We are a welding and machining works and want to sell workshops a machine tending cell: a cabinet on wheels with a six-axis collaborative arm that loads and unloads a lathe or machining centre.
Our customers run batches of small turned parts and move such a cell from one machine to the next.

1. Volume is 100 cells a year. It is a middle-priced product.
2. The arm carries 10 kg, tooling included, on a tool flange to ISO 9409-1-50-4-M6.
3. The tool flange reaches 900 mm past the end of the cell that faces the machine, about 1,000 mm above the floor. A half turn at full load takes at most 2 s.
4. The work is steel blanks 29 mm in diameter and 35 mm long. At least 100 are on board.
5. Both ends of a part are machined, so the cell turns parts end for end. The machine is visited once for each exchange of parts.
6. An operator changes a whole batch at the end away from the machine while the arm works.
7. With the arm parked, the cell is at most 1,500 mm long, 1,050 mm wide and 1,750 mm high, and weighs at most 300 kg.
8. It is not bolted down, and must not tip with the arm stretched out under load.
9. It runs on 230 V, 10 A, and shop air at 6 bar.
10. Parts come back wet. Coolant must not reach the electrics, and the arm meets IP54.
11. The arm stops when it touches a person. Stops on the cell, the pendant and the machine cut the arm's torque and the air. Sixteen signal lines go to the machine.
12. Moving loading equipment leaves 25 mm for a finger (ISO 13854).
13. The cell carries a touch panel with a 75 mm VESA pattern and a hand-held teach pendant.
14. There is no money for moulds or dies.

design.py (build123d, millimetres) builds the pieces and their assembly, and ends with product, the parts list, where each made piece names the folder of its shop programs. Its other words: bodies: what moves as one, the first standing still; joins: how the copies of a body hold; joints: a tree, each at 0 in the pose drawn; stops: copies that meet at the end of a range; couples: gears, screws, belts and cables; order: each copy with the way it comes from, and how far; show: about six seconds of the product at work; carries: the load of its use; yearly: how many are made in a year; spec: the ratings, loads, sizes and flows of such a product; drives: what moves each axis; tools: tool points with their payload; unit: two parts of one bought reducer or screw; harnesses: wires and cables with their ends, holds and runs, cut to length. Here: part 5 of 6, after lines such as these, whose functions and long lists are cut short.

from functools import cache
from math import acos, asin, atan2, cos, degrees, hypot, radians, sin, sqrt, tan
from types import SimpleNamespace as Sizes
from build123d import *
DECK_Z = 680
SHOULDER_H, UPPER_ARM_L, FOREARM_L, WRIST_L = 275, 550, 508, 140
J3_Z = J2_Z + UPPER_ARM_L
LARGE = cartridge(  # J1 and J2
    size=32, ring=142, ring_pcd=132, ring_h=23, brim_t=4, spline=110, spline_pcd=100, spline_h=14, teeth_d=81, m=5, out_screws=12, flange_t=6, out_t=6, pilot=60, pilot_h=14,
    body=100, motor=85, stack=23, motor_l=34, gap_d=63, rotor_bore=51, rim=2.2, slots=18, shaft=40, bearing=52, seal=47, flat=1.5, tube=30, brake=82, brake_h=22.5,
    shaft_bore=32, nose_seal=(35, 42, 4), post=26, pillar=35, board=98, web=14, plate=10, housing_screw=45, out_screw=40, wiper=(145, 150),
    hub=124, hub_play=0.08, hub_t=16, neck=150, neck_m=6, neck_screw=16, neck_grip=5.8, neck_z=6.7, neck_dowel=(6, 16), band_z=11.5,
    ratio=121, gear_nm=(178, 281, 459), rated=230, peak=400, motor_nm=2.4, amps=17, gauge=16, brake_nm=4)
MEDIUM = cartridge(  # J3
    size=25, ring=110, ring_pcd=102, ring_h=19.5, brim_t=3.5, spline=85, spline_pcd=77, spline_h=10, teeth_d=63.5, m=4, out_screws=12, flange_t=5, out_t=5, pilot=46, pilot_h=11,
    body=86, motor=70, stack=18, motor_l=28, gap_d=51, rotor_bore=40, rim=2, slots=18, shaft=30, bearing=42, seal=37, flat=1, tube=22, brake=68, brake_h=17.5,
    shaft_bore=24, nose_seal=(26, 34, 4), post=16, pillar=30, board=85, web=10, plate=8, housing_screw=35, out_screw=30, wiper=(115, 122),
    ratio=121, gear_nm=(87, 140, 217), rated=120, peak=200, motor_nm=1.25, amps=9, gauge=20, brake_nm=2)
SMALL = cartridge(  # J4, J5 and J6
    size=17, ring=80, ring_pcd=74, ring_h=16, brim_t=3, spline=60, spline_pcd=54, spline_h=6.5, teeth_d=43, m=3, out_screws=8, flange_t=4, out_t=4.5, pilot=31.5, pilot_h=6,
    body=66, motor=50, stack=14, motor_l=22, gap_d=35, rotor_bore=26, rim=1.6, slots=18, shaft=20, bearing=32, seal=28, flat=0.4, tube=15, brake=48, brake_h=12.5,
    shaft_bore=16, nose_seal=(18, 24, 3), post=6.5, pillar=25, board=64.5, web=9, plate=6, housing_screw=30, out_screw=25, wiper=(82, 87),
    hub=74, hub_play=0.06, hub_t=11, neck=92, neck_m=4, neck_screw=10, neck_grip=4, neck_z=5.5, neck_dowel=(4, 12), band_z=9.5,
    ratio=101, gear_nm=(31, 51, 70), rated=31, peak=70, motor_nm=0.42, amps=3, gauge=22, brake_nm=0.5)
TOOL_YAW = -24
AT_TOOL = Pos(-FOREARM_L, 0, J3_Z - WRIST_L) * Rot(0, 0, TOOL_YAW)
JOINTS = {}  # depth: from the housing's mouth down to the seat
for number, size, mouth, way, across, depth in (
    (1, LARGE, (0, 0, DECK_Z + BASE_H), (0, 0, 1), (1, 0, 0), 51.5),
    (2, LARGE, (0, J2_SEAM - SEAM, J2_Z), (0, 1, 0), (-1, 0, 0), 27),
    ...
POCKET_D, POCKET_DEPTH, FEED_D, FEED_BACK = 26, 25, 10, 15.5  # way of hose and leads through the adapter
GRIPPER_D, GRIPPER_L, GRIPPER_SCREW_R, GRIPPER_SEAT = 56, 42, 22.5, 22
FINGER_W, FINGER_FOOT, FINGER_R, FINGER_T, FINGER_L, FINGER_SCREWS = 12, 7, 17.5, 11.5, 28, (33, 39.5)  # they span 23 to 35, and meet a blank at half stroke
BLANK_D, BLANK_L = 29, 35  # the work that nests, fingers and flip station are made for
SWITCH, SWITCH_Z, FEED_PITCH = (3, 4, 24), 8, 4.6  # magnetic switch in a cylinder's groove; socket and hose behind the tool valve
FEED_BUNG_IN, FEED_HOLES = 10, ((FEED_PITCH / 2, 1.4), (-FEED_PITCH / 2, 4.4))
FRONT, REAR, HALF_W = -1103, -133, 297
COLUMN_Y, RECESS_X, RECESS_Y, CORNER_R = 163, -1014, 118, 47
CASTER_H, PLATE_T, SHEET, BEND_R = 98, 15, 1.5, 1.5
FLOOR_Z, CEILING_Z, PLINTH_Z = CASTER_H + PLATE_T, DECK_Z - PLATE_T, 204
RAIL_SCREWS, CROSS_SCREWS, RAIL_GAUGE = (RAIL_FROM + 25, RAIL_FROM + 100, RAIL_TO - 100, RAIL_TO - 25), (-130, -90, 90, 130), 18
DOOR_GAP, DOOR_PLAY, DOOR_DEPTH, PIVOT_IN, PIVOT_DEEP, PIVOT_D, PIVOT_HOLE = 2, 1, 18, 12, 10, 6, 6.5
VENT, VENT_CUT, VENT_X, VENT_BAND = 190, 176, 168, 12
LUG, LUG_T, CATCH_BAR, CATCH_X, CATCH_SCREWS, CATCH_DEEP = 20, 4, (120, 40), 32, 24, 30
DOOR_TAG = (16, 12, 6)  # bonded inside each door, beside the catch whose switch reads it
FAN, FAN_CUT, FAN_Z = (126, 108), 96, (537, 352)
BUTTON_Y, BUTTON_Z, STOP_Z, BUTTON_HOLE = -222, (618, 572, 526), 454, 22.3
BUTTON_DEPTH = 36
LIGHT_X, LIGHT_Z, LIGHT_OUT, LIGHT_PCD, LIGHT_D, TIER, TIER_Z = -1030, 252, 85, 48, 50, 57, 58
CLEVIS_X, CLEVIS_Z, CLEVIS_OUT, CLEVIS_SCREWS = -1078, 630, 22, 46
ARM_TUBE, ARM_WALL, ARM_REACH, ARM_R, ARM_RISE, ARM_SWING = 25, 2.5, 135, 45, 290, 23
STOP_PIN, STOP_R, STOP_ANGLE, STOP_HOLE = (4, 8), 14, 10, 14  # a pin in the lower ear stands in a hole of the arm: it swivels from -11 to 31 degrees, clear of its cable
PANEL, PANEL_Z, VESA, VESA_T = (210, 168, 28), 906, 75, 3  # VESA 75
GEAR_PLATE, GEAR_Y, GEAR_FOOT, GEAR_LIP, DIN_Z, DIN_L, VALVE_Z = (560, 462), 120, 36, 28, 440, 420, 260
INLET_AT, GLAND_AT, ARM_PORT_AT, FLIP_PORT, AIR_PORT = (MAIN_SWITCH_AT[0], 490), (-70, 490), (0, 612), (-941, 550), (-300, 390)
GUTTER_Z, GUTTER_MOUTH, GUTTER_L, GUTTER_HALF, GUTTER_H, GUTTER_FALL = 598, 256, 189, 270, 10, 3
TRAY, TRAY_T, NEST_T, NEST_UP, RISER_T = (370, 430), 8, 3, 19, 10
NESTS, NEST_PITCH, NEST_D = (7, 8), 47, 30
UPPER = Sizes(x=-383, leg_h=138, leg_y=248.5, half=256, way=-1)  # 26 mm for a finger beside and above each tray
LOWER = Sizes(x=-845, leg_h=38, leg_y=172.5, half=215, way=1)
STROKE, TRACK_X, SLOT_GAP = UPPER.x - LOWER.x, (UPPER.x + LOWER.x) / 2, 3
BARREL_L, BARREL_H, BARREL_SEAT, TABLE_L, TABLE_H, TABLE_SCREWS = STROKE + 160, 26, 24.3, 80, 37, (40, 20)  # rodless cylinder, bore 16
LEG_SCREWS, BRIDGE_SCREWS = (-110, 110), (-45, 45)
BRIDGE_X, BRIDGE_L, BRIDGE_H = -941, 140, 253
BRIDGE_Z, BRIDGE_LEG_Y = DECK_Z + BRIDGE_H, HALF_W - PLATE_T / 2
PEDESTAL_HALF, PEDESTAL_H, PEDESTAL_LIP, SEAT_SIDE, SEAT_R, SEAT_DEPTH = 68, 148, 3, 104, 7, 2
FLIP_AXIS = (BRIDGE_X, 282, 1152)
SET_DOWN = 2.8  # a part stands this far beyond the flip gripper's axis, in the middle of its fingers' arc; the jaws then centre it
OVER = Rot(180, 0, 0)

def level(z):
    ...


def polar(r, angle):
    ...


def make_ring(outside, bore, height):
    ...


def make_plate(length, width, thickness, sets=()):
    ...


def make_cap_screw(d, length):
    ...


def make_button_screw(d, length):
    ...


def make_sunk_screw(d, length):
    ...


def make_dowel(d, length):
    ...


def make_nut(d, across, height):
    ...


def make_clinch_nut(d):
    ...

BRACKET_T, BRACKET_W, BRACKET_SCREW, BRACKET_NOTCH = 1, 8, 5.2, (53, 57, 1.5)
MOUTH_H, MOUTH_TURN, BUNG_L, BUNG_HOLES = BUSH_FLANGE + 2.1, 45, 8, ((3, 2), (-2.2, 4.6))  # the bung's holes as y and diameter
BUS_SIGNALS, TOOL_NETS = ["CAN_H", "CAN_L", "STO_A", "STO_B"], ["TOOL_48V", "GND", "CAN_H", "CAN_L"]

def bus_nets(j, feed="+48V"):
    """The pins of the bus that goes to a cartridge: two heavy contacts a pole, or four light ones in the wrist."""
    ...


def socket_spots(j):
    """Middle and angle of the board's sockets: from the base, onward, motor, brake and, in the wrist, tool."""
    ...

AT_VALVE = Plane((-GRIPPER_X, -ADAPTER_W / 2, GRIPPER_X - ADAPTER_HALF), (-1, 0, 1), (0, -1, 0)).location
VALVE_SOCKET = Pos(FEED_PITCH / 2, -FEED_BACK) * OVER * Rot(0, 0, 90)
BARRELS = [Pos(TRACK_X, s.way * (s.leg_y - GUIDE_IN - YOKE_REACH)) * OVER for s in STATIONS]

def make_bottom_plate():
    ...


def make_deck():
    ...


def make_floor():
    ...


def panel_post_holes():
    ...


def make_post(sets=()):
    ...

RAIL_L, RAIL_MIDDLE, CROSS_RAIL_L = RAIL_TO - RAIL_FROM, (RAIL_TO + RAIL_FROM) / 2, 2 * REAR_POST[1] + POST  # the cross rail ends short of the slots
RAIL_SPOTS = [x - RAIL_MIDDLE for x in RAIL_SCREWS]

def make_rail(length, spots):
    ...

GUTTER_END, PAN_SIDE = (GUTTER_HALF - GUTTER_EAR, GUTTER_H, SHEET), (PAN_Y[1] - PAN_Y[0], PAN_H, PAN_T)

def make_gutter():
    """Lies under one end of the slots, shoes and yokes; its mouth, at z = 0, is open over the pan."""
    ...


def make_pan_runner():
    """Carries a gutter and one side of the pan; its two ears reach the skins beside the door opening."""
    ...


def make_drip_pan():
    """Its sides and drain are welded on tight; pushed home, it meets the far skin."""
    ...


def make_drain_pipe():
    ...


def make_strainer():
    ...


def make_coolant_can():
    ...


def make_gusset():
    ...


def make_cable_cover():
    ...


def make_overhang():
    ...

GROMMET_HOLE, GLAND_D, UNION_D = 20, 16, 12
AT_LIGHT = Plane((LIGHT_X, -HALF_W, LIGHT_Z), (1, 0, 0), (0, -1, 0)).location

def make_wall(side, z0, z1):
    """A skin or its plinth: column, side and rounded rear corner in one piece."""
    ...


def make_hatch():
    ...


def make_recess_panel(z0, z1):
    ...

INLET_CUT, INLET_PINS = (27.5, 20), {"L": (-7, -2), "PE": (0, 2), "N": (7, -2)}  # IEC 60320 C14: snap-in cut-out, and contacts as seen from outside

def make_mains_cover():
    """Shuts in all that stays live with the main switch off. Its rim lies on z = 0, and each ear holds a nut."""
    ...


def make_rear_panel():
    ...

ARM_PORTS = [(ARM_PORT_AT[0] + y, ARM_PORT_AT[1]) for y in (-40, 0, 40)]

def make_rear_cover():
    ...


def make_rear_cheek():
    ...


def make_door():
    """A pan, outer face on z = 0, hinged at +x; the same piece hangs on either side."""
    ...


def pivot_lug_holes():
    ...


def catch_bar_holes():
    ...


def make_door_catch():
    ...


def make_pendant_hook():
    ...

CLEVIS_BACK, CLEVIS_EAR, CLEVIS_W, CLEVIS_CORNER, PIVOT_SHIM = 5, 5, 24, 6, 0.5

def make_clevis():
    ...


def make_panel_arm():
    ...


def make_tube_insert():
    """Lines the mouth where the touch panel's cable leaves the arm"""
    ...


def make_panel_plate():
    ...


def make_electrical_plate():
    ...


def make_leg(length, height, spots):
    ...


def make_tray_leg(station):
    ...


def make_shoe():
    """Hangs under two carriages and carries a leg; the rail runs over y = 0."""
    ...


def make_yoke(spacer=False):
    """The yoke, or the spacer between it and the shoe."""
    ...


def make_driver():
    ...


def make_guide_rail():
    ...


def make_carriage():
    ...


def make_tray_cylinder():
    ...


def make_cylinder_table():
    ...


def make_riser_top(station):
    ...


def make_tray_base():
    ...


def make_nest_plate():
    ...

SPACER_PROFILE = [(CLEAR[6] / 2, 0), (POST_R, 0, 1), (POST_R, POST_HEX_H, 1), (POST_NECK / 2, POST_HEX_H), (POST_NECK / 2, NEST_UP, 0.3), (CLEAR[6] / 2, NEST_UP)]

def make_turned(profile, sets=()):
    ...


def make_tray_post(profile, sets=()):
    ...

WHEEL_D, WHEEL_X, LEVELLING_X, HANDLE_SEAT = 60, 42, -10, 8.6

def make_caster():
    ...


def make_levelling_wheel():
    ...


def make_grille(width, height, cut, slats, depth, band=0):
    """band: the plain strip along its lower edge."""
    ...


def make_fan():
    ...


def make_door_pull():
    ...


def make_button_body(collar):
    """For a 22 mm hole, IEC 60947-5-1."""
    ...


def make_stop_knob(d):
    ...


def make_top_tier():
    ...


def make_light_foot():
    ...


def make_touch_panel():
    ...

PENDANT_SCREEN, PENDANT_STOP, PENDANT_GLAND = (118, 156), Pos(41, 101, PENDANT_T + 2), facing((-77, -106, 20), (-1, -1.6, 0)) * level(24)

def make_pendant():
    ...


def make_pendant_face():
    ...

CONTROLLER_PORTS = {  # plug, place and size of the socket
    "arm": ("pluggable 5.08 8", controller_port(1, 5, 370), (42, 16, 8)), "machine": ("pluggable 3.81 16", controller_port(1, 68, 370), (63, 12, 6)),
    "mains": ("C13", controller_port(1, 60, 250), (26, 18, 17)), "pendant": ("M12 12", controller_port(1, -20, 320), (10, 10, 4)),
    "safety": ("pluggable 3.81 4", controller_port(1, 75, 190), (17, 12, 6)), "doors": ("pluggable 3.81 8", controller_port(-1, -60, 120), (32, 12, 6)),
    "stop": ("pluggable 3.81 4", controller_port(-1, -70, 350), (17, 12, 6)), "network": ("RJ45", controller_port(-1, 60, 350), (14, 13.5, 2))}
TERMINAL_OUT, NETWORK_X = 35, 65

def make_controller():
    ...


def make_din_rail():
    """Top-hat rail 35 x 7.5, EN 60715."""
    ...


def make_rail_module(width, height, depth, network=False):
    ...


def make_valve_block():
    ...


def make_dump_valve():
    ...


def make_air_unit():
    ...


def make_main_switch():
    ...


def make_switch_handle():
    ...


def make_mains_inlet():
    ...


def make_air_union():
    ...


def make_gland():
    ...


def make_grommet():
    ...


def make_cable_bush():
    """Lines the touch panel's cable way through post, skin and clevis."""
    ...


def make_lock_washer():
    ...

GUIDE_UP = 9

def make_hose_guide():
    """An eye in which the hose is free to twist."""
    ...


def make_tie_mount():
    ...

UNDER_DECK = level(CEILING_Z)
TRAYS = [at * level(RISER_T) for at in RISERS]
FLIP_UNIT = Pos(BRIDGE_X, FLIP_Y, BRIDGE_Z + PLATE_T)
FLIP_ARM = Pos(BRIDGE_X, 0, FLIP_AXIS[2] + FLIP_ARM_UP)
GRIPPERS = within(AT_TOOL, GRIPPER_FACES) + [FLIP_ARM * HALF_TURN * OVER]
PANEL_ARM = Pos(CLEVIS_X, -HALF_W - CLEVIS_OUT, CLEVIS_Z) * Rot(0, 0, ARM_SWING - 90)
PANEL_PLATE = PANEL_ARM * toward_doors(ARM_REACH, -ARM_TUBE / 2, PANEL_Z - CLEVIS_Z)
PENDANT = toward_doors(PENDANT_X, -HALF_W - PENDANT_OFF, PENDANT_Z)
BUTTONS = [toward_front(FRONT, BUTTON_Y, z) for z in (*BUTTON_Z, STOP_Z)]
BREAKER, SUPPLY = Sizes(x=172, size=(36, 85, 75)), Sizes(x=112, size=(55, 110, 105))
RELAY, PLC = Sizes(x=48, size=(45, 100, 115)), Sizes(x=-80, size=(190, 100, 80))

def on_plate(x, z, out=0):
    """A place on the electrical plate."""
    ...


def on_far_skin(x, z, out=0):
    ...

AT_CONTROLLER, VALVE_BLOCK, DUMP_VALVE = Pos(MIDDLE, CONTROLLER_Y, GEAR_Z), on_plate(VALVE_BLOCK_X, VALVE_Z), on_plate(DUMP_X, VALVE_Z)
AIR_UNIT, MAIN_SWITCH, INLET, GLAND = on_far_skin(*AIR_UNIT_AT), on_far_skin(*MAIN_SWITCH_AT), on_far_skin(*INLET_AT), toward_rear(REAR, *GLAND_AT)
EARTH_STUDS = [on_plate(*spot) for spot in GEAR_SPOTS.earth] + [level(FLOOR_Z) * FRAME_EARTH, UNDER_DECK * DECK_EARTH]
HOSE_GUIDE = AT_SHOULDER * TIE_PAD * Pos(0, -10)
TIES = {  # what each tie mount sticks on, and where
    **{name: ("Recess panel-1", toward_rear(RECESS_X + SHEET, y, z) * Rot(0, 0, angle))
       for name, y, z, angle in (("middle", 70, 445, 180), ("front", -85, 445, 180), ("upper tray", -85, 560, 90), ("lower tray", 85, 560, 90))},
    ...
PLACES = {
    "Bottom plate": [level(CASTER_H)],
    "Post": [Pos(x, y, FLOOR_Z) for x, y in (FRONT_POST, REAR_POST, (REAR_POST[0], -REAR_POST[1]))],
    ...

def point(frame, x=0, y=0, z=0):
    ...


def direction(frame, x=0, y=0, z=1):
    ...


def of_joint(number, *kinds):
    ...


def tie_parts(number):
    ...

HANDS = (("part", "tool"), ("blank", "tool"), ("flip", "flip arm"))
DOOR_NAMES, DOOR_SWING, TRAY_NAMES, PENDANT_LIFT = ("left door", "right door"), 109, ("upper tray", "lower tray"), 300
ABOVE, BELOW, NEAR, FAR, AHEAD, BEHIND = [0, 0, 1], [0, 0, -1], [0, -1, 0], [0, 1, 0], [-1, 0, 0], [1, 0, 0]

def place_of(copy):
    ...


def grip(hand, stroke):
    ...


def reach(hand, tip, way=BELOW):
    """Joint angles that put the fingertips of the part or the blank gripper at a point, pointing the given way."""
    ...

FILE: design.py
def show():
    """A blank goes from the tray to the machine behind the cell; the half-finished part is turned over at the flip station; the trays change places."""
    shut, seat = FINGER_R - BLANK_D / 2, BRIDGE_Z + PEDESTAL_H - SEAT_DEPTH
    nest, stand = (TRAYS[0] * Pos(-3 * NEST_PITCH, -2.5 * NEST_PITCH, TRAY_T + BLANK_L - 11)).position, Vector(BRIDGE_X, -SET_DOWN, seat + BLANK_L - 11)
    x, y, z = FLIP_AXIS
    offered, up = Vector(x, y - (z - seat) + 11, z + y), Vector(ABOVE)
    moves = [
        (reach("blank", nest + up * 60), 0.7), (reach("blank", nest), 0.3), (grip("blank", shut), 0.15), (reach("blank", nest + up * 200), 0.3),
        ({"J1": 150, "J2": -25, "J3": -5, "J4": 90, "J5": -45, "J6": TOOL_YAW, "flip": 90}, 1.4),
        (grip("part", shut), 0.15), ({"J6": 180 + TOOL_YAW}, 1), (grip("blank", 0), 0.15),
        (reach("part", stand + up * 90), 1.3), (reach("part", stand), 0.3), (grip("part", 0), 0.15), (reach("part", stand + up * 90), 0.3),
        (reach("part", offered + Vector(200, -120, 0), FAR), 0.7), ({"flip": 0}, 1), (grip("flip", shut), 0.15), ({"flip": 90}, 1),
        (reach("part", offered + Vector(0, -50, 0), FAR), 0.4), (reach("part", offered, FAR), 0.3), (grip("part", shut), 0.15), (grip("flip", 0), 0.15),
        (reach("part", offered + Vector(0, -50, 0), FAR), 0.3), ({**{f"J{number}": 0 for number in JOINTS}, **dict.fromkeys(TRAY_NAMES, STROKE)}, 2.3)]
    return [{"move": move, "seconds": seconds} for move, seconds in moves]


# ================================================================ Wiring and air
# 230 V, 10 A: inlet (insulated receptacles) > lockable main switch > two-pole breaker > controller and 24 V supply. Each earth wire has its own stud on the
#   electrical plate; frame and deck are bonded from there. Doors and hatch carry no wires. Inlet and main switch lie in a screwed box, the other mains terminals behind the screwed hatch.
# 48 V, 20 A, from the controller: arm cable > J1's drive board > through each joint's tube to the next board. CAN runs with it.
#   Each board drives its joint's motor (17, 9 or 3 A) and, through a 0.5 A fuse, its brake, and carries the read heads of both encoders.
#   All six at rated torque and top speed draw 53 A, within the supply's peak, and run out of range in two seconds.
#   The elbow's board has a 10 A fuse for the wrist, which draws up to 9.5 A on four 3 A contacts a pole. The tool has its own socket on J6's board, fused at 0.5 A.
#   The bus is of loose, fine-stranded torsion wires, tied over silicone cuffs as far apart as each link allows, with the joint in the middle of its range.
# Stop: front button, pendant (stop and enable), both doors and the machine (base connector) each have two contacts, wired in pairs to the controller's safety inputs.
#   It opens STO_A and STO_B, which take the gate supply and the timer from every bridge; each board then lets its brake fall in.
#   It also opens two contacts to the machine and two to the safety relay. That drops both coils of the dump valve, which shuts off the air and vents the valve block,
#   and the 24 V of the PLC's valve outputs. It closes again only on the blue button, which is wired to its reset input, and only if the dump valve's monitor contact has shown it shut.
# 24 V, 3 A, from the supply: safety relay; PLC > three buttons, stack light, two fans, touch panel, valve block and the switches of trays, flip actuator and its gripper.
#   The switches of the arm's two grippers report through the tool valve's CAN node.
# Air, 6 bar: shut-off valve and filter regulator > dump valve, which fills softly > valve block > trays, flip actuator, its gripper, and one hose through the arm.
#   Trays and flip have 5/3 valves whose centre vents both chambers: when the coils drop the trays can be pushed by hand, and the flip arm sinks on its throttle.
#   They are throttled in and out, so an empty cylinder starts gently. Check valves and springs keep the grippers shut.
#   The trays are regulated to 3.5 bar (70 N; 0.5 J at 200 mm/s). The flip arm is lowered at 1.5 bar (30 N at its fingers, 125 N at its stop, with its weight).
X, Y, Z = (1, 0, 0), (0, 1, 0), (0, 0, 1)
LEAD_LENGTHS = {32: (90, 45), 25: (85, 45), 17: (65, 45)}  # motor, brake
BUS_RUNS = {1: (48, 365, 170, 20), 2: (48, 570, 207, 19), 3: (42, 203, 95, 9.5), 4: (30, 465, 60, 6.4), 5: (30, 166, 80, 3.2)}  # lengths before, between and after the two ties, amps
BUS_WAYS = {  # from the mouth of a joint's tube to the second tie, and from there to the next board
    1: ([(6, 8, 876), (24, 27, 893), (38, 22, 912)], [(38, -40, 917), (22, -64, 920)]),
    2: ([(6, 150, 975), (10, 150, 1060), (10, 122, 1220)], [(8, 140, 1390), (6, 186, 1445)]),
    3: ([], [(-12, -32, J3_Z + 2)]),
    4: ([(-230, 6, J3_Z + 2), (-320, 34, J3_Z), (-400, 74, J3_Z - 10), (-465, 98, J3_Z - 22)], [(-486, 142, J3_Z - 24)]),
    5: ([], [(-FOREARM_L - 8, -35, J3_Z + 2), (-FOREARM_L - 20, -18, J3_Z)])}
HOSE_WAYS = {  # from the mouth of a joint's tube to the back of the next board
    1: [(0, -16, 885), (0, -50, 900)],
    2: [(-14, 198, 972), (-14, 184, 1005), (-14, 160, 1060), *[point(HOSE_GUIDE, x, 0, GUIDE_UP) for x in (-25, 25)], (-20, 172, 1440), (-17, 185, 1484), (-8, 182, 1498)],
    3: [(-14, 12, J3_Z)],
    4: [(-320, 32, J3_Z + 8), (-400, 82, J3_Z + 5), (-455, 134, J3_Z)],
    5: [(-FOREARM_L, 7, J3_Z - 6)]}


def end(copy, by, at, out, row=X, **more):
    return {"on": copy, "by": by, "at": list(at), "out": list(out), "row": list(row), **more}


def end_at(copy, by, place, **more):
    return end(copy, by, point(place), direction(place), direction(place, *X), **more)


def socket(number, ref, **more):
    return {"board": of_joint(number, "Drive board")[0], "ref": ref, "keyed": "marked, and cut to reach only its own socket", **more}


def contacts(j):
    """The bus to a large or medium cartridge has Mini-Fit Plus HCS contacts."""
    return {} if j is SMALL else {"amps": 12}


def port(name):
    return end_at("Controller-1", CONTROLLER_PORTS[name][0], AT_CONTROLLER * CONTROLLER_PORTS[name][1])


def terminals(copy, unit, x, side, pitch=5, out=TERMINAL_OUT):
    """A row of screw terminals on the top (1) or bottom (-1) of a rail unit."""
    return end(copy, "ferrule", point(on_plate(unit.x + x, DIN_Z + side * unit.size[1] / 2, out)), (0, 0, side), pitch=pitch, fitted_in_place=True)


def valve_ports(k):
    return end("Valve block-1", "fitting", point(VALVE_BLOCK, 40 - 20 * k, 30, 15), Z, pitch=6)


def switch_lead(copy, z):
    return end_at(copy, "lead", place_of(copy) * Pos(SWITCH[0] / 2, 0, z) * Rot(0, 90, 0), pitch=0.8)


def tie(name, up=8.5):
    return {"tie": f"Tie mount-{list(TIES).index(name) + 1}", "at": point(TIES[name][1], z=up), "along": direction(TIES[name][1], *X)}


def joint_tie(number, y=0):
    at, j = JOINTS[number].at, JOINTS[number].j
    return {"tie": tie_parts(number)[0], "at": point(at, j.tube_end / 2 - 3.6, y, j.pilot_z + sum(BRACKET_NOTCH[:2]) / 2), "along": JOINTS[number].way}


def pillar_tie(number, d):
    at, j = JOINTS[number].at, JOINTS[number].j
    return {"tie": of_joint(number, "Pillar")[3], "at": point(at, *polar((j.pillar_pcd + d) / 2 + 4.5, -45), j.brake_z - j.pillar / 2), "along": JOINTS[number].way,
            "after": of_joint(number, "Housing screw")[0]}


def mouth_tie(number, d):
    at, j = JOINTS[number].at, JOINTS[number].j
    return {"tie": of_joint(number, "Cable mouth")[0], "at": point(at, *polar((j.tube_bore - d) / 2 - 0.4, MOUTH_TURN), j.tube_z - MOUTH_H - j.post + 3), "along": JOINTS[number].way}


def wires(a, b, size, *nets):
    """Single wires, pin to like pin; each net with its colour and amps."""
    return [[net, f"{a}.{pin}", f"{b}.{pin}", f"{size} {colour}", amps] for pin, (net, colour, amps) in enumerate(nets, 1)]


def cable(kind, d, a, b, nets, amps, first=1, shift=0):
    """Cores in the colours of DIN 47100, from pin first on; shift: how much further along they lie at a."""
    colours = ("white", "brown", "green", "yellow", "grey", "pink", "blue", "red", "black", "violet", "grey-pink", "red-blue", "white-green", "brown-green", "white-yellow", "yellow-brown")
    return {"kind": kind, "d": d, "from": a, "to": b, "cores": [[net, str(pin + shift), str(pin), colour, amps] for pin, (net, colour) in enumerate(zip(nets, colours), first)]}


def channels(name):
    """The two circuits of a safety device, each with its own pulsed feed and return."""
    return [f"{name}_{channel}{way}" for channel in "AB" for way in ("", "_BACK")]


def hoses(d, count=1):
    return [{"kind": f"black PU hose {d} mm", "d": d, "from": "a", "to": "b"}] * count


def line(name, after, a, b, way, cover=None, **more):
    """A harness of one run, from a to b."""
    return {"name": name, "after": after, "ends": {"a": a, "b": b}, "runs": [{"via": ["a", *way, "b"], "cover": cover} if cover else ["a", *way, "b"]], **more}


def bus(j, amps, feed="+48V"):
    """The wires of the bus that goes to a cartridge of this size."""
    nets, colours = bus_nets(j, feed), {feed: "red", "GND": "black", "STO_A": "yellow", "STO_B": "orange"}
    power, fine, pair, d = (24, 26, 0.08, 1.3) if j is SMALL else (16, 22, 0.22, 2)
    singles = [[net, f"a.{pin}", f"b.{pin}", f"AWG{fine if net in BUS_SIGNALS else power} PTFE flex {colours[net]}", 0.2 if net in BUS_SIGNALS else amps / nets.count(net)]
               for pin, net in enumerate(nets, 1) if net in colours]
    return {"wires": singles, "cables": [cable(f"2x{pair} twisted pair PTFE, robot flex", d, "a", "b", BUS_SIGNALS[:2], 0.05, nets.index("CAN_H") + 1)]}


def through(number, x=0, y=0):
    """Along a joint's tube, from behind its board."""
    at, j = JOINTS[number].at, JOINTS[number].j
    return [point(at, x, y, z) for z in (j.tube_z - 4, 0, j.out_z - 8)]


def over_socket(number, ref, part=1, lift=7):
    at, j = JOINTS[number].at, JOINTS[number].j
    x, y, _ = socket_spots(j)[ref]
    return point(at, part * x, -part * y, j.tube_z - lift - (9 if j is SMALL or ref == "J4" or (j, ref) == (MEDIUM, "J2") else 21))


def joint_leads(number):
    at, j = JOINTS[number].at, JOINTS[number].j
    after, count, (motor_l, brake_l) = of_joint(number, "Board screw")[0], 1 if j is SMALL else 2, LEAD_LENGTHS[j.size]
    pins = {str(3 * row + k + 1): point(at, j.lead_r + 2 * row - count + 1, 2 * k - 2, -j.motor_l) for row in range(count) for k in range(3)}
    boot = end_at(*of_joint(number, "Rear winding"), "lead", at * Pos(j.lead_r, 0, -j.motor_l) * OVER * Rot(0, 0, 90), pins=pins)
    coil = end(*of_joint(number, "Brake"), "lead", point(at, -j.brake / 2, 0, j.encoder_z + 4), direction(at, -0.6, 0, -0.8), direction(at, *Y), pitch=1.2)
    phases = [(net, colour, j.amps / count) for net, colour in zip("UVW", ("red", "white", "black"))] * count
    return [
        line(f"J{number} motor", after, boot, socket(number, "J3"), [motor_l, point(at, j.lead_r, 0, j.tube_z - 5), over_socket(number, "J3", 1.25, 6)],
             wires=wires("a", "b", f"AWG{j.gauge} PTFE", *phases)),
        line(f"J{number} brake", after, coil, socket(number, "J4"), [brake_l, point(at, 4.5 - j.board / 2, 0, j.tube_z - 1), over_socket(number, "J4", 1.2, 4)],
             wires=wires("a", "b", "AWG26 PTFE", ("BRAKE_48V", "red", 0.15), ("BRAKE", "blue", 0.15)))]


def arm_harnesses():
    """Each bus is threaded and tied behind its tube on the bench; the next link goes on over its free end, which is tied through a cover's opening."""
    out = [lead for number in JOINTS for lead in joint_leads(number)]
    ties = {1: pillar_tie(2, 6), 2: {**tie("upper arm"), "after": "Hose guide-1"}, 3: joint_tie(3, 2.6), 4: pillar_tie(5, 4.4), 5: joint_tie(5, 2.6)}
    for number, (loop, twisting, onward, amps) in BUS_RUNS.items():
        (before, beyond), fed = BUS_WAYS[number], JOINTS[number + 1].j
        holds, later = {"mouth": mouth_tie(number, 4.4 if fed is SMALL else 6), "tie": ties[number]}, of_joint(number + 1, "Housing screw")[0]
        runs = [["a", loop, over_socket(number, "J2", 0.6, 7 if JOINTS[number].j is SMALL else 16), "mouth", twisting, *through(number, 2.5, 2.5), *before, "tie"],
                {"via": ["tie", onward, *beyond, over_socket(number + 1, "J1"), "b"], "cover": "ties"}]
        ends = {"a": socket(number, "J2", fitted_in_place=True, **contacts(fed)), "b": socket(number + 1, "J1", after=later, **contacts(fed))}
        out.append({"name": f"J{number} to J{number + 1}", "after": of_joint(number, "Board screw")[0], "holds": holds, "runs": runs, "ends": ends,
                    **bus(fed, amps, "WRIST_48V>+48V" if number == 3 else "+48V")})

    def to_base(k):
        y, z = ARM_PORTS[k]
        return [(REAR - 70, y, z - 12), (REAR, y, z), "base"]

    def up_arm(*numbers):
        return [p for number in numbers for p in HOSE_WAYS.get(number - 1, []) + through(number, 0, -3 if number < 6 else BUNG_HOLES[1][0])]

    valve, union, bung = AT_TOOL * AT_VALVE, PLACES["Air union"][0], PLACES["Tube bung"][0]
    feed = PLACES["Feed bung"][0]
    signals = [*channels("M_STOP"), *channels("CELL_STOP"), "M_24V", "M_0V", "M_OPEN_DOOR", "M_DOOR_IS_OPEN", "M_SHUT_CHUCK", "M_CHUCK_IS_SHUT", "M_START", "M_DONE"]
    insert = PLACES["Base connector"][0] * level(-10) * OVER
    poles = {str(k + 1): point(insert, 3 * (k // 4) - 4.5, 3 * (k % 4) - 4.5) for k in range(len(signals))}
    out += [
        line("Arm supply", "Shoulder-1", port("arm"), socket(1, "J1", **contacts(LARGE)), [365, *to_base(0), 95, (-18, -34, 660)], "braid", holds={"base": tie("supply")}, **bus(LARGE, 20)),
        line("Machine signals", "Shoulder-1", port("machine"), end_at("Base connector-1", "screw", insert, pins=poles),
             [370, *to_base(2), 245, (-20, 34, 630), (36, 18, DECK_Z - 15), (66, 8, DECK_Z + 20)], holds={"base": tie("signals")}, cables=[cable("16x0.14 cable", 6.4, "a", "b", signals, 0.1)]),
        line("Tool valve", of_joint(6, "Board screw")[0], socket(6, "J5", fitted_in_place=True), end_at("Tool valve-1", "PicoBlade 4", valve * VALVE_SOCKET, fitted_in_place=True),
             [19, over_socket(6, "J5", 0.7, 3), "mouth", 150, through(6, 2, 3)[1], *[point(bung, 0, BUNG_HOLES[0][0], z) for z in (-BUNG_L - 2, 2)], "feed", 13],
             holds={"mouth": mouth_tie(6, 1.8), "feed": {"by": "Feed bung-1", "at": point(feed, 0, FEED_HOLES[0][0], -BUNG_L / 2), "along": direction(feed), "after": "Feed bung-1"}},
             wires=wires("a", "b", "AWG32 PTFE flex", *zip(TOOL_NETS, ("red", "black", "white", "brown"), [0.1] * 4))),
        line("Air to arm", "Air union-1", valve_ports(4), end_at("Air union-1", "fitting", union * level(-20) * OVER),
             [480, (-690, 195, 330), (-560, 220, 280), (-430, 150, 220), "tie", 560, (-295, 110, 230), (-235, 60, 400), (-235, 10, 570)], holds={"tie": tie("arm air")}, cables=hoses(4)),
        line("Arm air", of_joint(4, "Output screw")[0], end_at("Air union-1", "fitting", union * level(9)), end_at("Tool valve-1", "fitting", valve * Pos(-FEED_PITCH / 2, -FEED_BACK) * OVER),
             [75, "base", 625, (-10, -2, DECK_Z - 8), *up_arm(1, 2), "J2", 1000, *up_arm(3, 4), "J4", 654, *up_arm(5, 6), point(AT_TOOL, 0, 0, -5), point(feed, 0, FEED_HOLES[1][0], -BUNG_L - 2)],
             holds={"base": tie("air"), "J2": joint_tie(2, -2.6), "J4": joint_tie(4, -2.6)}, cables=hoses(4))]
    for k, (z, spot, out_way, length, bend) in enumerate(((22, (13, 4, 16), X, 62, (26, 22, 15)), (2, (-6, -11, 16), NEAR, 65, (-26, -32, 17)))):
        out.append(line(f"{HANDS[k][0].capitalize()} gripper switch", "Finger screw-12", end("Tool valve-1", "spring", point(valve, *spot), direction(valve, *out_way), direction(valve), pitch=1.5),
                        switch_lead(f"Jaw switch-{k + 1}", z), [length, point(valve, *bend)], cables=[cable("4x0.05 robot cable", 2.4, "a", "b", ["T_24V", "T_0V", f"OPEN{k + 1}", f"GRIPPED{k + 1}"], 0.02)]))
    for k, (y, spot, out_way, length, bend) in enumerate(((11, (-19.8, 18, -12.2), (-0.7, 0, 0.7), 55, (-30, 14, 8)), (-3, (-50, -18.5, -7.8), (0, 0.5, 0.87), 56, (-40, -7, 12)))):
        out.append(line(f"{HANDS[k][0].capitalize()} gripper air", "Finger screw-12", end("Tool valve-1", "fitting", point(valve, -14, y, 19), direction(valve, -1, 0, 0), direction(valve, *Y), pitch=4),
                        end(f"Gripper body-{k + 1}", "fitting", point(valve, *spot), direction(valve, *out_way), direction(GRIPPERS[k]), pitch=4), [length, point(valve, *bend)], cables=hoses(3, 2)))
    return out


def ring(number, out):
    stud = EARTH_STUDS[number - 1]
    return end(f"Earth screw-{number}", "ring M4", point(stud), out, direction(stud))


def mains_harness():
    earth, fitted = "1.5 mm2 green-yellow", "Switch screw-2"

    def pair(a, b, stage, amps):
        return wires(a, b, "1.5 mm2", (f"L{stage}", "brown", amps), (f"N{stage}", "blue", amps))

    def switch(side):
        return end("Main switch-1", "ferrule", point(MAIN_SWITCH, -22 * side, 0, -36), (side, 0, 0), Z, pitch=14)

    inlet = end_at("Mains inlet-1", "spade 4.8", INLET * level(-18) * OVER, pins={name: point(INLET, x, y, -18) for name, (x, y) in INLET_PINS.items()})
    return [
        {"name": "Mains in", "after": fitted, "ends": {"inlet": inlet, "switch": switch(1), "stud": ring(1, X)},
         "runs": [["inlet", 115, (-225, 240, 505), (-200, 245, 530), "switch"], ["inlet", 250, (-265, 245, 490), (-296, 256, 490), (-322, 200, 480), (-318, 140, 470), "stud"]],
         "wires": [["L", "inlet.L", "switch.1", "1.5 mm2 brown", 10], ["N", "inlet.N", "switch.2", "1.5 mm2 blue", 10], ["PE", "inlet.PE", "stud.1", earth]]},
        line("Mains switched", fitted, switch(-1), terminals("Breaker-1", BREAKER, 0, 1, 18), [205, (-300, 261, 550), (-330, 200, 535), "tie", 110, (-435, 150, 530)], "sleeve", holds={"tie": tie("mains")}, wires=pair("a", "b", 1, 10)),
        {"name": "Mains out", "after": fitted,
         "ends": {"breaker": terminals("Breaker-1", BREAKER, 0, -1, 18), "supply": terminals("Power supply-1", SUPPLY, 0, -1, 8), "controller": port("mains"),
                  "stud2": ring(2, BELOW), "stud3": ring(3, Z)},
         "holds": {"left": {"at": point(on_plate(138, 345, TERMINAL_OUT)), "along": AHEAD}, "right": tie("controller")},
         "runs": [["breaker", 65, "left", 50, "supply"], ["left", 95, point(on_plate(95, 370, 15)), "stud3"], ["breaker", 130, point(on_plate(200, 345, 25)), "right"], ["stud2", 62, "right"],
                  {"via": ["right", 250, (-300, 110, 355), (-275, 20, 365), "controller"], "cover": "sleeve"}],
         "wires": [["L2", "breaker.1", "controller.L", "1.5 mm2 brown", 5], ["N2", "breaker.2", "controller.N", "1.5 mm2 blue", 5], *pair("breaker", "supply", 2, 0.5),
                   ["PE", "controller.PE", "stud2.1", earth], ["PE", "supply.3", "stud3.1", earth]]},
        line("Frame earth", "Earth screw-6", ring(4, X), ring(6, AHEAD), [88], wires=[["PE", "a.1", "b.1", earth]]),
        line("Deck earth", "Deck screw-12", ring(5, X), ring(7, Y), [225, (-280, 115, 550), (-240, 75, 610)], wires=[["PE", "a.1", "b.1", earth]])]

def front_harness():
    """From the PLC along the front wall, below the shuttles, to fans, buttons, stack light and touch panel."""
    rows = {"outputs": -10, "inputs": -45, "serial": -78}
    ends = {name: terminals("PLC-1", PLC, x, 1, 4) for name, x in rows.items()}
    ends["light"] = end_at("Light foot-1", "spring", AT_LIGHT * OVER, pitch=2.5)
    ends["panel"] = end_at("Touch panel-1", "screw", PANEL_PLATE * Pos(0, 62, VESA_T) * OVER, pitch=3)
    runs = [{"via": [name, length, point(on_plate(PLC.x + x - 25, DIN_Z + 95, 30)), "back"], "cover": "ties"} for (name, x), length in zip(rows.items(), (200, 165, 135))]
    in_tube = [point(PANEL_ARM, x, y, z) for x, y, z in ((10, 0, 0), (ARM_REACH - ARM_R, 0, 0), (ARM_REACH - 13, 0, 13), (ARM_REACH, 0, ARM_R), (ARM_REACH, 3, ARM_RISE), (ARM_REACH, 12, ARM_RISE + 30))]
    runs += [{"via": ["back", 200, (-960, 125, 500), "middle", 156, "front"], "cover": "spiral"}, {"via": ["front", 330, (-1005, -170, 400), (LIGHT_X, -230, 275), "light"], "cover": "sleeve"},
             {"via": ["front", 850, (-1020, -165, 485), (CLEVIS_X - 2, -178, 565), (CLEVIS_X - 4, -180, 610), (CLEVIS_X - 2, -215, CLEVIS_Z + 6), (CLEVIS_X, -245, CLEVIS_Z + 2),
                      (CLEVIS_X, -HALF_W, CLEVIS_Z), *in_tube, "panel"], "cover": "braid"}]
    leads = [[net, f"outputs.{pin}", f"light.{pin}", f"AWG22 {colour}", 0.1] for pin, (net, colour) in enumerate((("RED", "red"), ("YELLOW", "yellow"), ("GREEN", "green"), ("0V", "black")), 1)]
    for k, z in enumerate((FAN_Z[0] - 40, FAN_Z[1] + 40), 1):
        ends[f"fan{k}"] = end(f"Fan-{k}", "lead", (RECESS_X + 29, -40, z), X, Y, pitch=1.8)
        runs.append(["middle", 155, (-965, -15, (z + sum(FAN_Z) / 2) / 2), f"fan{k}"])
        leads += [[f"FAN{k}", f"outputs.{2 * k + 3}", f"fan{k}.1", "AWG22 red", 0.1], ["0V", f"outputs.{2 * k + 4}", f"fan{k}.2", "AWG22 black", 0.1]]
    ends["reset"] = terminals("Safety relay-1", RELAY, 0, 1, out=65)
    runs.append({"via": ["reset", 355, point(on_plate(0, DIN_Z + 105, 65)), point(on_plate(-190, DIN_Z + 105, 45)), "back"], "cover": "sleeve"})
    pairs = (("inputs", 1, "+24V", "HALT"), ("inputs", 3, "+24V", "START"), ("reset", 1, "RESET", "RESET_BACK"))
    for k, (z, (row, pin, feed, net), length) in enumerate(zip(BUTTON_Z, pairs, (270, 261, 226)), 1):
        beside_gutter = z > GUTTER_Z
        terminal = Pos(-8, 0, 6 - BUTTON_DEPTH) * Rot(0, -90, 90) if beside_gutter else level(-BUTTON_DEPTH) * OVER
        way = [(-1015, -160, 480), (-1066, -185, 550), (-1071, -186, 600)] if beside_gutter else [(-1000, -165, 470), (-1015 + 3 * k, BUTTON_Y + 8, z - 15)]
        ends[f"button{k}"] = end_at(f"Button body-{k}", "ferrule", BUTTONS[k - 1] * terminal, pitch=6)
        runs.append(["front", length, *way, f"button{k}"])
        leads += [[feed, f"{row}.{pin}", f"button{k}.1", "AWG22 red", 0.01], [net, f"{row}.{pin + 1}", f"button{k}.2", "AWG22 blue", 0.01]]
    return {"name": "Front", "after": "Deck screw-12", "ends": ends, "holds": {name: tie(name) for name in ("back", "middle", "front")}, "runs": runs, "wires": leads,
            "cables": [cable("4x0.25 twisted pair cable", 4.5, "serial", "panel", ["+24V", "0V", "RS485_A", "RS485_B"], 0.4)]}


def pendant_harness():
    """From the pendant's gland round the rear corner; its slack is stowed behind the rear cover."""
    coil = [point(Pos(REAR + 10 + 1.3 * k, 0, 270) * Rot(45 * k + 90, 0, 0), z=100) for k in range(21)]
    outside = [(-95, 60, 400), (-80, -30, 455), (-45, -135, 425), (-70, -270, 370), (-190, -335, 325), (-320, -332, 320), (-358, -330, 372)]
    nets = ["P_24V", "P_0V", "P_DATA+", "P_DATA-", *channels("P_STOP"), *channels("P_ENABLE")]
    return line("Pendant", "Pendant-1", {**port("pendant"), "fitted_in_place": True}, end_at("Pendant-1", "mould", PENDANT * PENDANT_GLAND),
                [235, "gland", 2900, (-72, -78, 465), (-105, -95, 390), *coil, *outside], holds={"gland": {"by": "Pendant gland-1", "at": point(GLAND, z=15), "along": X}},
                cables=[cable("12x0.14 screened twisted pair cable", 6.5, "a", "b", nets, 0.4)])


def door_harness():
    """From the switch in each door's catch along the floor to the controller."""
    ends = {name: end(f"Door catch-{k + 1}", "lead", point(PLACES["Door catch"][k], 0, CATCH_BAR[1], -11), FAR, pitch=0.8) for k, name in enumerate(DOOR_NAMES)}
    runs = [[name, length, point(Pos(ends[name]["at"]), -30, 32, -10), "tie"] for name, length in zip(DOOR_NAMES, (145, 205))]
    return {"name": "Doors", "after": "Catch screw-4", "ends": {**ends, "controller": port("doors")}, "holds": {"tie": tie("doors")},
            "runs": runs + [{"via": ["tie", 300, (-880, -222, 135), (-925, -185, 200), "controller"], "cover": "ties"}],
            "cables": [cable("4x0.14 cable", 3.6, "controller", name, channels(f"DOOR{k + 1}"), 0.02, shift=4 * k) for k, name in enumerate(DOOR_NAMES)]}


def cabinet_harnesses():
    inside, feed = "Mains inlet-1", (("+24V", "red", 3), ("0V", "black", 3))
    stop = [(net, colour, 0.05) for net, colour in zip(channels("STOP"), ("yellow", "yellow", "orange", "orange"))]

    def over(x, up):
        return point(on_plate(x, DIN_Z + up, TERMINAL_OUT))

    def dump_port(side):
        return end("Dump valve-1", "fitting", point(DUMP_VALVE, -30 * side, 0, 30), (side, 0, 0), Y)

    return [
        *mains_harness(), front_harness(), pendant_harness(), door_harness(),
        line("24 V", inside, terminals("Power supply-1", SUPPLY, 10, 1), terminals("PLC-1", PLC, 55, 1), [205, over(50, 110)], wires=wires("a", "b", "0.75 mm2", *feed)),
        line("Relay feed", inside, terminals("Power supply-1", SUPPLY, -10, 1), terminals("Safety relay-1", RELAY, 12, 1), [80, over(80, 85)], wires=wires("a", "b", "0.75 mm2", *feed)),
        line("Relay to PLC", inside, terminals("Safety relay-1", RELAY, -10, 1), terminals("PLC-1", PLC, 78, 1), [80, over(18, 82)],
             wires=wires("a", "b", "0.75 mm2", ("VALVE_24V", "red", 0.5), ("STOPPED", "white", 0.01))),
        line("Stop to relay", inside, port("safety"), terminals("Safety relay-1", RELAY, 8, -1), [245, (-305, 0, 305), (-305, 110, 305), "tie", 265, over(85, -125)], holds={"tie": tie("safety")},
             cables=[cable("4x0.25 cable", 4.5, "a", "b", channels("AIR_STOP"), 0.05)]),
        line("Dump valve", inside, terminals("Safety relay-1", RELAY, -8, -1, out=65), end("Dump valve-1", "lead", point(DUMP_VALVE, 15, 52, 40), Z, pitch=1.8), [83],
             cables=[cable("5x0.5 cable", 6.2, "a", "b", ["DUMP_A", "DUMP_B", "0V", "MONITOR", "MONITOR_BACK"], 0.15)]),
        line("Valves", inside, terminals("PLC-1", PLC, -60, -1, 4), end("Valve block-1", "lead", point(VALVE_BLOCK, 0, 22, TERMINAL_OUT), Z, pitch=1.4), [107],
             cables=[cable("12x0.25 cable", 7.4, "a", "b", ["+24V", "0V", "PRESSURE", "ARM_AIR", *[f"{unit}_{way}" for unit in ("UPPER", "LOWER", "FLIP", "GRIP") for way in ("OUT", "BACK")]], 0.2)]),
        line("Network", inside, port("network"), end_at("PLC-1", "RJ45", on_plate(PLC.x - NETWORK_X, DIN_Z, PLC.size[2])), [500, (-935, 10, 465), (-930, 180, 470), (-830, 268, 450)],
             cables=[{"kind": "Cat6 patch cable", "d": 5.5, "from": "a", "to": "b"}]),
        line("Stop button", "Button nut-4", end_at("Stop body-1", "ferrule", BUTTONS[3] * level(-BUTTON_DEPTH) * OVER, pitch=4), port("stop"), [203], "sleeve", wires=wires("a", "b", "0.5 mm2", *stop)),
        line("Air in", "Unit screw-6", end("Air unit-1", "fitting", point(AIR_UNIT, 20, 0, 30), AHEAD, Y), dump_port(1),
             [450, point(on_far_skin(*AIR_PORT, 8)), point(on_far_skin(*AIR_PORT, -15)), (-320, 215, 340), (-430, 155, 268)], cables=hoses(6)),
        line("Air to valves", inside, dump_port(-1), end("Valve block-1", "fitting", point(VALVE_BLOCK, -62, 0, 15), X, Y), [93], cables=hoses(6))]


def flip_harnesses():
    """Hoses and switch leads of the swivel actuator and, through its shaft, of the gripper, tied up the far leg of the bridge."""
    x, z = FLIP_PORT
    jaws = ["+24V", "0V", "OPEN3", "GRIPPED3"]
    ends = {"plc": terminals("PLC-1", PLC, 50, -1, 4), "feed": end("Flip head-1", "lead", point(FLIP_UNIT, 18, 36, 90), FAR, pitch=0.8),
            "down": switch_lead("Swing switch-1", 22), "up": switch_lead("Swing switch-2", 2)}
    runs = [{"via": ["joined", 228, (x, 225, z - 25), "skin", 208, (x, HALF_W + 32, z + 40), "foot", 139, "head"], "cover": "ties"},
            ["plc", 310, point(on_plate(-50, 345, 75)), point(on_plate(-190, 350, 80)), "joined"],
            *[["head", length, point(Pos(ends[name]["at"]), 0, 22, -22), name] for name, length in (("feed", 205), ("down", 140), ("up", 160))]]
    for name, valve, unit, height, lengths in (("swivel", 2, "Flip cylinder-1", 30, (185, 128)), ("grip", 3, "Flip head-1", 100, (205, 198))):
        ends[f"{name} valve"] = valve_ports(valve)
        ends[name] = end(unit, "fitting", point(FLIP_UNIT, 0, 37, height), (0, 0.6, -0.8), pitch=6)
        runs += [[f"{name} valve", lengths[0], "joined"], ["head", lengths[1], point(FLIP_UNIT, 0, 48 + height / 10, height - 40), name]]
    feeds = [{**hose, "from": f"{name} valve", "to": name} for name in ("swivel", "grip") for hose in hoses(4, 2)] + [cable("4x0.14 cable", 3.6, "plc", "feed", jaws, 0.02)]
    feeds += [cable("2x0.14 cable", 2.8, "plc", name, ["+24V", f"FLIP_IS_{name.upper()}"], 0.02, shift=shift) for name, shift in (("down", 4), ("up", 6))]
    holds = {"joined": {"at": [-870, 185, 410], "along": [-0.6, 0, 0.8]}, "skin": {"by": "Grommet-3", "at": [x, HALF_W - SHEET / 2, z], "along": Y},
             "foot": tie("leg foot", 10), "head": tie("leg head", 10)}
    shaft, gripper = Pos(*FLIP_AXIS) * Pos(0, -10, 7.5), FLIP_ARM * Pos(0, GRIPPER_D / 2, -8.5)
    on_arm = {"a": end("Flip shaft-1", "fitting", point(shaft, -2), NEAR, pitch=5), "b": end("Gripper body-3", "fitting", point(gripper, -2), FAR, pitch=5),
              "feed": end("Flip shaft-1", "lead", point(shaft, 5), NEAR, pitch=0.8), "switch": switch_lead("Jaw switch-3", 20)}
    return [
        {"name": "Flip", "after": "Flip base screw-1", "ends": ends, "holds": holds, "runs": runs, "cables": feeds},
        {"name": "Flip gripper", "after": "Finger screw-18", "ends": on_arm, "holds": {"tie": tie("flip")}, "runs": [["a", 103, "tie", 143, "b"], ["feed", 104, "tie", 150, "switch"]],
         "cables": [*hoses(4, 2), cable("4x0.14 cable", 3.6, "feed", "switch", jaws, 0.02)]}]


def tray_harness(k, terminal, lengths):
    """Two hoses and the end switches' lead, from a tray's cylinder down the front wall."""
    name, head = TRAY_NAMES[k], UNDER_DECK * BARRELS[k] * Pos(-BARREL_L / 2, 0)
    ends = {"ports": end(f"Tray cylinder-{k + 1}", "fitting", point(head, z=19), AHEAD, Y, pitch=12), "switches": end(f"Tray cylinder-{k + 1}", "lead", point(head, z=8), AHEAD, Y, pitch=1.5),
            "valve": valve_ports(k), "plc": terminals("PLC-1", PLC, terminal, -1)}
    y = TIES[name][1].position.Y
    above, below = (-975, (y + head.position.Y) / 2, 632), [(-975, y + 20, 470), (-935, 125, 375), (-880, 150, 350)]
    runs = [["ports", lengths[0], above, "tie"], ["switches", lengths[0] + 10, above, "tie"],
            {"via": ["tie", lengths[1], *below, point(VALVE_BLOCK, 50 - 20 * k, 65, 20), "valve"], "cover": "ties"}, ["tie", lengths[2], *below, point(on_plate(PLC.x + terminal - 20, 340, 60)), "plc"]]
    nets = ["+24V", "0V", f"TRAY{k + 1}_FRONT", f"TRAY{k + 1}_REAR"]
    return {"name": name.capitalize(), "after": "Deck screw-12", "ends": ends, "holds": {"tie": tie(name)}, "runs": runs,
            "cables": [{**hose, "from": "valve", "to": "ports"} for hose in hoses(4, 2)] + [cable("4x0.25 cable", 4.5, "plc", "switches", nets, 0.02)]}


def harnesses():
    return cabinet_harnesses() + [tray_harness(0, -15, (140, 520, 620)), tray_harness(1, 12, (160, 420, 530))] + flip_harnesses() + arm_harnesses()


def placed(name, piece):
    return [at * piece for at in PLACES[name]]


if __name__ == "__main__":
    assembly = Compound(children=[
        *placed("Bottom plate", make_bottom_plate()),  # Bottom plate
        *placed("Post", make_post()),  # Post
        *placed("Panel post", make_post(panel_post_holes())),  # Panel post
        *placed("Side rail", make_rail(RAIL_L, RAIL_SPOTS)),  # Side rail
        *placed("Cross rail", make_rail(CROSS_RAIL_L, CROSS_SCREWS)),  # Cross rail
        *placed("Gutter", make_gutter()),  # Gutter
        *placed("Gutter end", make_plate(*GUTTER_END)),  # Gutter end
        *placed("Pan runner", make_pan_runner()),  # Pan runner
        *placed("Drip pan", make_drip_pan()),  # Drip pan
        *placed("Pan side", make_plate(*PAN_SIDE)),  # Pan side
        *placed("Drain pipe", make_drain_pipe()),  # Drain pipe
        *placed("Strainer", make_strainer()),  # Strainer
        *placed("Coolant can", make_coolant_can()),  # Coolant can
        *placed("Gusset", make_gusset()),  # Gusset
        *placed("Overhang", make_overhang()),  # Overhang
        *placed("Near plinth", make_wall(-1, FLOOR_Z, PLINTH_Z)),  # Near plinth
        *placed("Far plinth", make_wall(1, FLOOR_Z, PLINTH_Z)),  # Far plinth
        *placed("Recess plinth", make_recess_panel(FLOOR_Z, PLINTH_Z)),  # Recess plinth
        *placed("Near skin", make_wall(-1, PLINTH_Z, CEILING_Z)),  # Near skin
        *placed("Far skin", make_wall(1, PLINTH_Z, CEILING_Z)),  # Far skin
        *placed("Recess panel", make_recess_panel(PLINTH_Z, CEILING_Z)),  # Recess panel
        *placed("Rear panel", make_rear_panel()),  # Rear panel
        *placed("Rear cover", make_rear_cover()),  # Rear cover
        *placed("Rear cheek", make_rear_cheek()),  # Rear cheek
        *placed("Cable cover", make_cable_cover()),  # Cable cover
        *placed("Cable cover nut", make_clinch_nut(5)),  # Cable cover nut
        *placed("Cable cover screw", make_button_screw(5, 8)),  # Cable cover screw
        *placed("Pivot lug", make_plate(LUG, LUG, LUG_T, pivot_lug_holes())),  # Pivot lug
        *placed("Catch bar", make_plate(*CATCH_BAR, LUG_T, catch_bar_holes())),  # Catch bar
        *placed("Pendant hook", make_pendant_hook()),  # Pendant hook
        *placed("Deck", make_deck()),  # Deck
        *placed("Deck screw", make_cap_screw(6, 12)),  # Deck screw
        *placed("Caster", make_caster()),  # Caster
        *placed("Caster wheel", make_ring(WHEEL_D, 8, 30)),  # Caster wheel
        *placed("Levelling wheel", make_levelling_wheel()),  # Levelling wheel
        *placed("Caster screw", make_cap_screw(6, 16)),  # Caster screw
        *placed("Floor", make_floor()),  # Floor
        *placed("Controller", make_controller()),  # Controller
        *placed("Floor screw", make_cap_screw(6, 16)),  # Floor screw
        *placed("Electrical plate", make_electrical_plate()),  # Electrical plate
        *placed("Plate nut", make_clinch_nut(4)),  # Plate nut
        *placed("Roof screw", make_button_screw(4, 8)),  # Roof screw
        *placed("DIN rail", make_din_rail()),  # DIN rail
        *placed("Rail screw", make_button_screw(4, 6)),  # Rail screw
        *placed("Breaker", make_rail_module(*BREAKER.size)),  # Breaker
        *placed("Power supply", make_rail_module(*SUPPLY.size)),  # Power supply
        *placed("Safety relay", make_rail_module(*RELAY.size)),  # Safety relay
        *placed("PLC", make_rail_module(*PLC.size, network=True)),  # PLC
        *placed("Valve block", make_valve_block()),  # Valve block
        *placed("Dump valve", make_dump_valve()),  # Dump valve
        *placed("Air unit", make_air_unit()),  # Air unit
        *placed("Unit screw", make_cap_screw(4, 12)),  # Unit screw
        *placed("Earth lock washer", make_lock_washer()),  # Earth lock washer
        *placed("Earth screw", make_cap_screw(4, 6)),  # Earth screw
        *placed("Mains inlet", make_mains_inlet()),  # Mains inlet
        *placed("Main switch", make_main_switch()),  # Main switch
        *placed("Switch handle", make_switch_handle()),  # Switch handle
        *placed("Switch screw", make_button_screw(4, 12)),  # Switch screw
        *placed("Mains cover", make_mains_cover()),  # Mains cover
        *placed("Mains cover screw", make_button_screw(4, 10)),  # Mains cover screw
        *placed("Mains cover nut", make_nut(4, 7, 3.2)),  # Mains cover nut
        *placed("Skin nut", make_clinch_nut(4)),  # Skin nut
        *placed("Hatch", make_hatch()),  # Hatch
        *placed("Hatch screw", make_button_screw(4, 8)),  # Hatch screw
        *placed("Pendant gland", make_gland()),  # Pendant gland
        *placed("Gland nut", make_nut(GLAND_D, 22, 5)),  # Gland nut
        *placed("Air union", make_air_union()),  # Air union
        *placed("Union nut", make_nut(UNION_D, 14, 4)),  # Union nut
        *placed("Grommet", make_grommet()),  # Grommet
        *placed("Cable bush", make_cable_bush()),  # Cable bush
        *placed("Fan grille", make_grille(*FAN, FAN_CUT, 10, 10)),  # Fan grille
        *placed("Fan", make_fan()),  # Fan
        *placed("Button body", make_button_body(29)),  # Button body
        *placed("Red button", make_dowel(24, 5)),  # Red button
        *placed("Green button", make_dowel(24, 5)),  # Green button
        *placed("Blue button", make_dowel(24, 5)),  # Blue button
        *placed("Stop body", make_button_body(58)),  # Stop body
        *placed("Stop knob", make_stop_knob(40)),  # Stop knob
        *placed("Button nut", make_nut(22, 27, 6)),  # Button nut
        *placed("Light foot", make_light_foot()),  # Light foot
        *placed("Red tier", make_turned([(0, 0), (LIGHT_D / 2, 0, 0.5), (LIGHT_D / 2, TIER, 0.5), (0, TIER)])),  # Red tier
        *placed("Yellow tier", make_turned([(0, 0), (LIGHT_D / 2, 0, 0.5), (LIGHT_D / 2, TIER, 0.5), (0, TIER)])),  # Yellow tier
        *placed("Green tier", make_top_tier()),  # Green tier
        *placed("Light screw", make_button_screw(4, 12)),  # Light screw
        *placed("Light nut", make_nut(4, 7, 3.2)),  # Light nut
        *placed("Tie mount", make_tie_mount()),  # Tie mount
        *placed("Hose guide", make_hose_guide()),  # Hose guide
        *placed("Door", make_door()),  # Door
        *placed("Door vent", make_grille(VENT, VENT, VENT_CUT, 17, 12, VENT_BAND)),  # Door vent
        *placed("Door pull", make_door_pull()),  # Door pull
        *placed("Door washer", make_ring(12, 6.4, DOOR_GAP)),  # Door washer
        *placed("Door pin", make_dowel(6, 12)),  # Door pin
        *placed("Door catch", make_door_catch()),  # Door catch
        *placed("Door tag", make_plate(*DOOR_TAG)),  # Door tag
        *placed("Catch screw", make_cap_screw(3, 10)),  # Catch screw
        *placed("Clevis", make_clevis()),  # Clevis
        *placed("Clevis screw", make_button_screw(5, 16)),  # Clevis screw
        *placed("Pivot screw", make_button_screw(5, 12)),  # Pivot screw
        *placed("Swivel stop", make_dowel(*STOP_PIN)),  # Swivel stop
        *placed("Tube insert", make_tube_insert()),  # Tube insert
        *placed("Pivot shim", make_ring(10, 5.1, PIVOT_SHIM)),  # Pivot shim
        *placed("Weld nut", make_nut(5, 10, 4)),  # Weld nut
        *placed("Panel arm", make_panel_arm()),  # Panel arm
        *placed("Panel plate", make_panel_plate()),  # Panel plate
        *placed("Touch panel", make_touch_panel()),  # Touch panel
        *placed("Panel screen", make_plate(PANEL[0] - 10, PANEL[1] - 12, 1)),  # Panel screen
        *placed("Panel screw", make_button_screw(4, 10)),  # Panel screw
        *placed("Pendant", make_pendant()),  # Pendant
        *placed("Pendant face", make_pendant_face()),  # Pendant face
        *placed("Pendant stop", make_stop_knob(30)),  # Pendant stop
        *placed("Upper leg", make_tray_leg(UPPER)),  # Upper leg
        *placed("Upper riser top", make_riser_top(UPPER)),  # Upper riser top
        *placed("Lower leg", make_tray_leg(LOWER)),  # Lower leg
        *placed("Lower riser top", make_riser_top(LOWER)),  # Lower riser top
        *placed("Guide rail", make_guide_rail()),  # Guide rail
        *placed("Carriage", make_carriage()),  # Carriage
        *placed("Guide screw", make_cap_screw(4, 16)),  # Guide screw
        *placed("Shoe", make_shoe()),  # Shoe
        *placed("Carriage screw", make_sunk_screw(4, 12)),  # Carriage screw
        *placed("Shoe screw", make_sunk_screw(6, 20)),  # Shoe screw
        *placed("Tray cylinder", make_tray_cylinder()),  # Tray cylinder
        *placed("Cylinder table", make_cylinder_table()),  # Cylinder table
        *placed("Cylinder screw", make_cap_screw(3, 30)),  # Cylinder screw
        *placed("Yoke", make_yoke()),  # Yoke
        *placed("Shoe spacer", make_yoke(spacer=True)),  # Shoe spacer
        *placed("Driver block", make_driver()),  # Driver block
        *placed("Yoke screw", make_cap_screw(5, 20)),  # Yoke screw
        *placed("Table screw", make_cap_screw(4, 16)),  # Table screw
        *placed("Bridge leg", make_leg(BRIDGE_L, BRIDGE_H - PLATE_T, BRIDGE_SCREWS)),  # Bridge leg
        *placed("Leg screw", make_sunk_screw(6, 30)),  # Leg screw
        *placed("Riser screw", make_sunk_screw(6, 25)),  # Riser screw
        *placed("Tray dowel", make_dowel(8, 16)),  # Tray dowel
        *placed("Tray base", make_tray_base()),  # Tray base
        *placed("Tray spacer", make_tray_post(SPACER_PROFILE)),  # Tray spacer
        *placed("Nest plate", make_nest_plate()),  # Nest plate
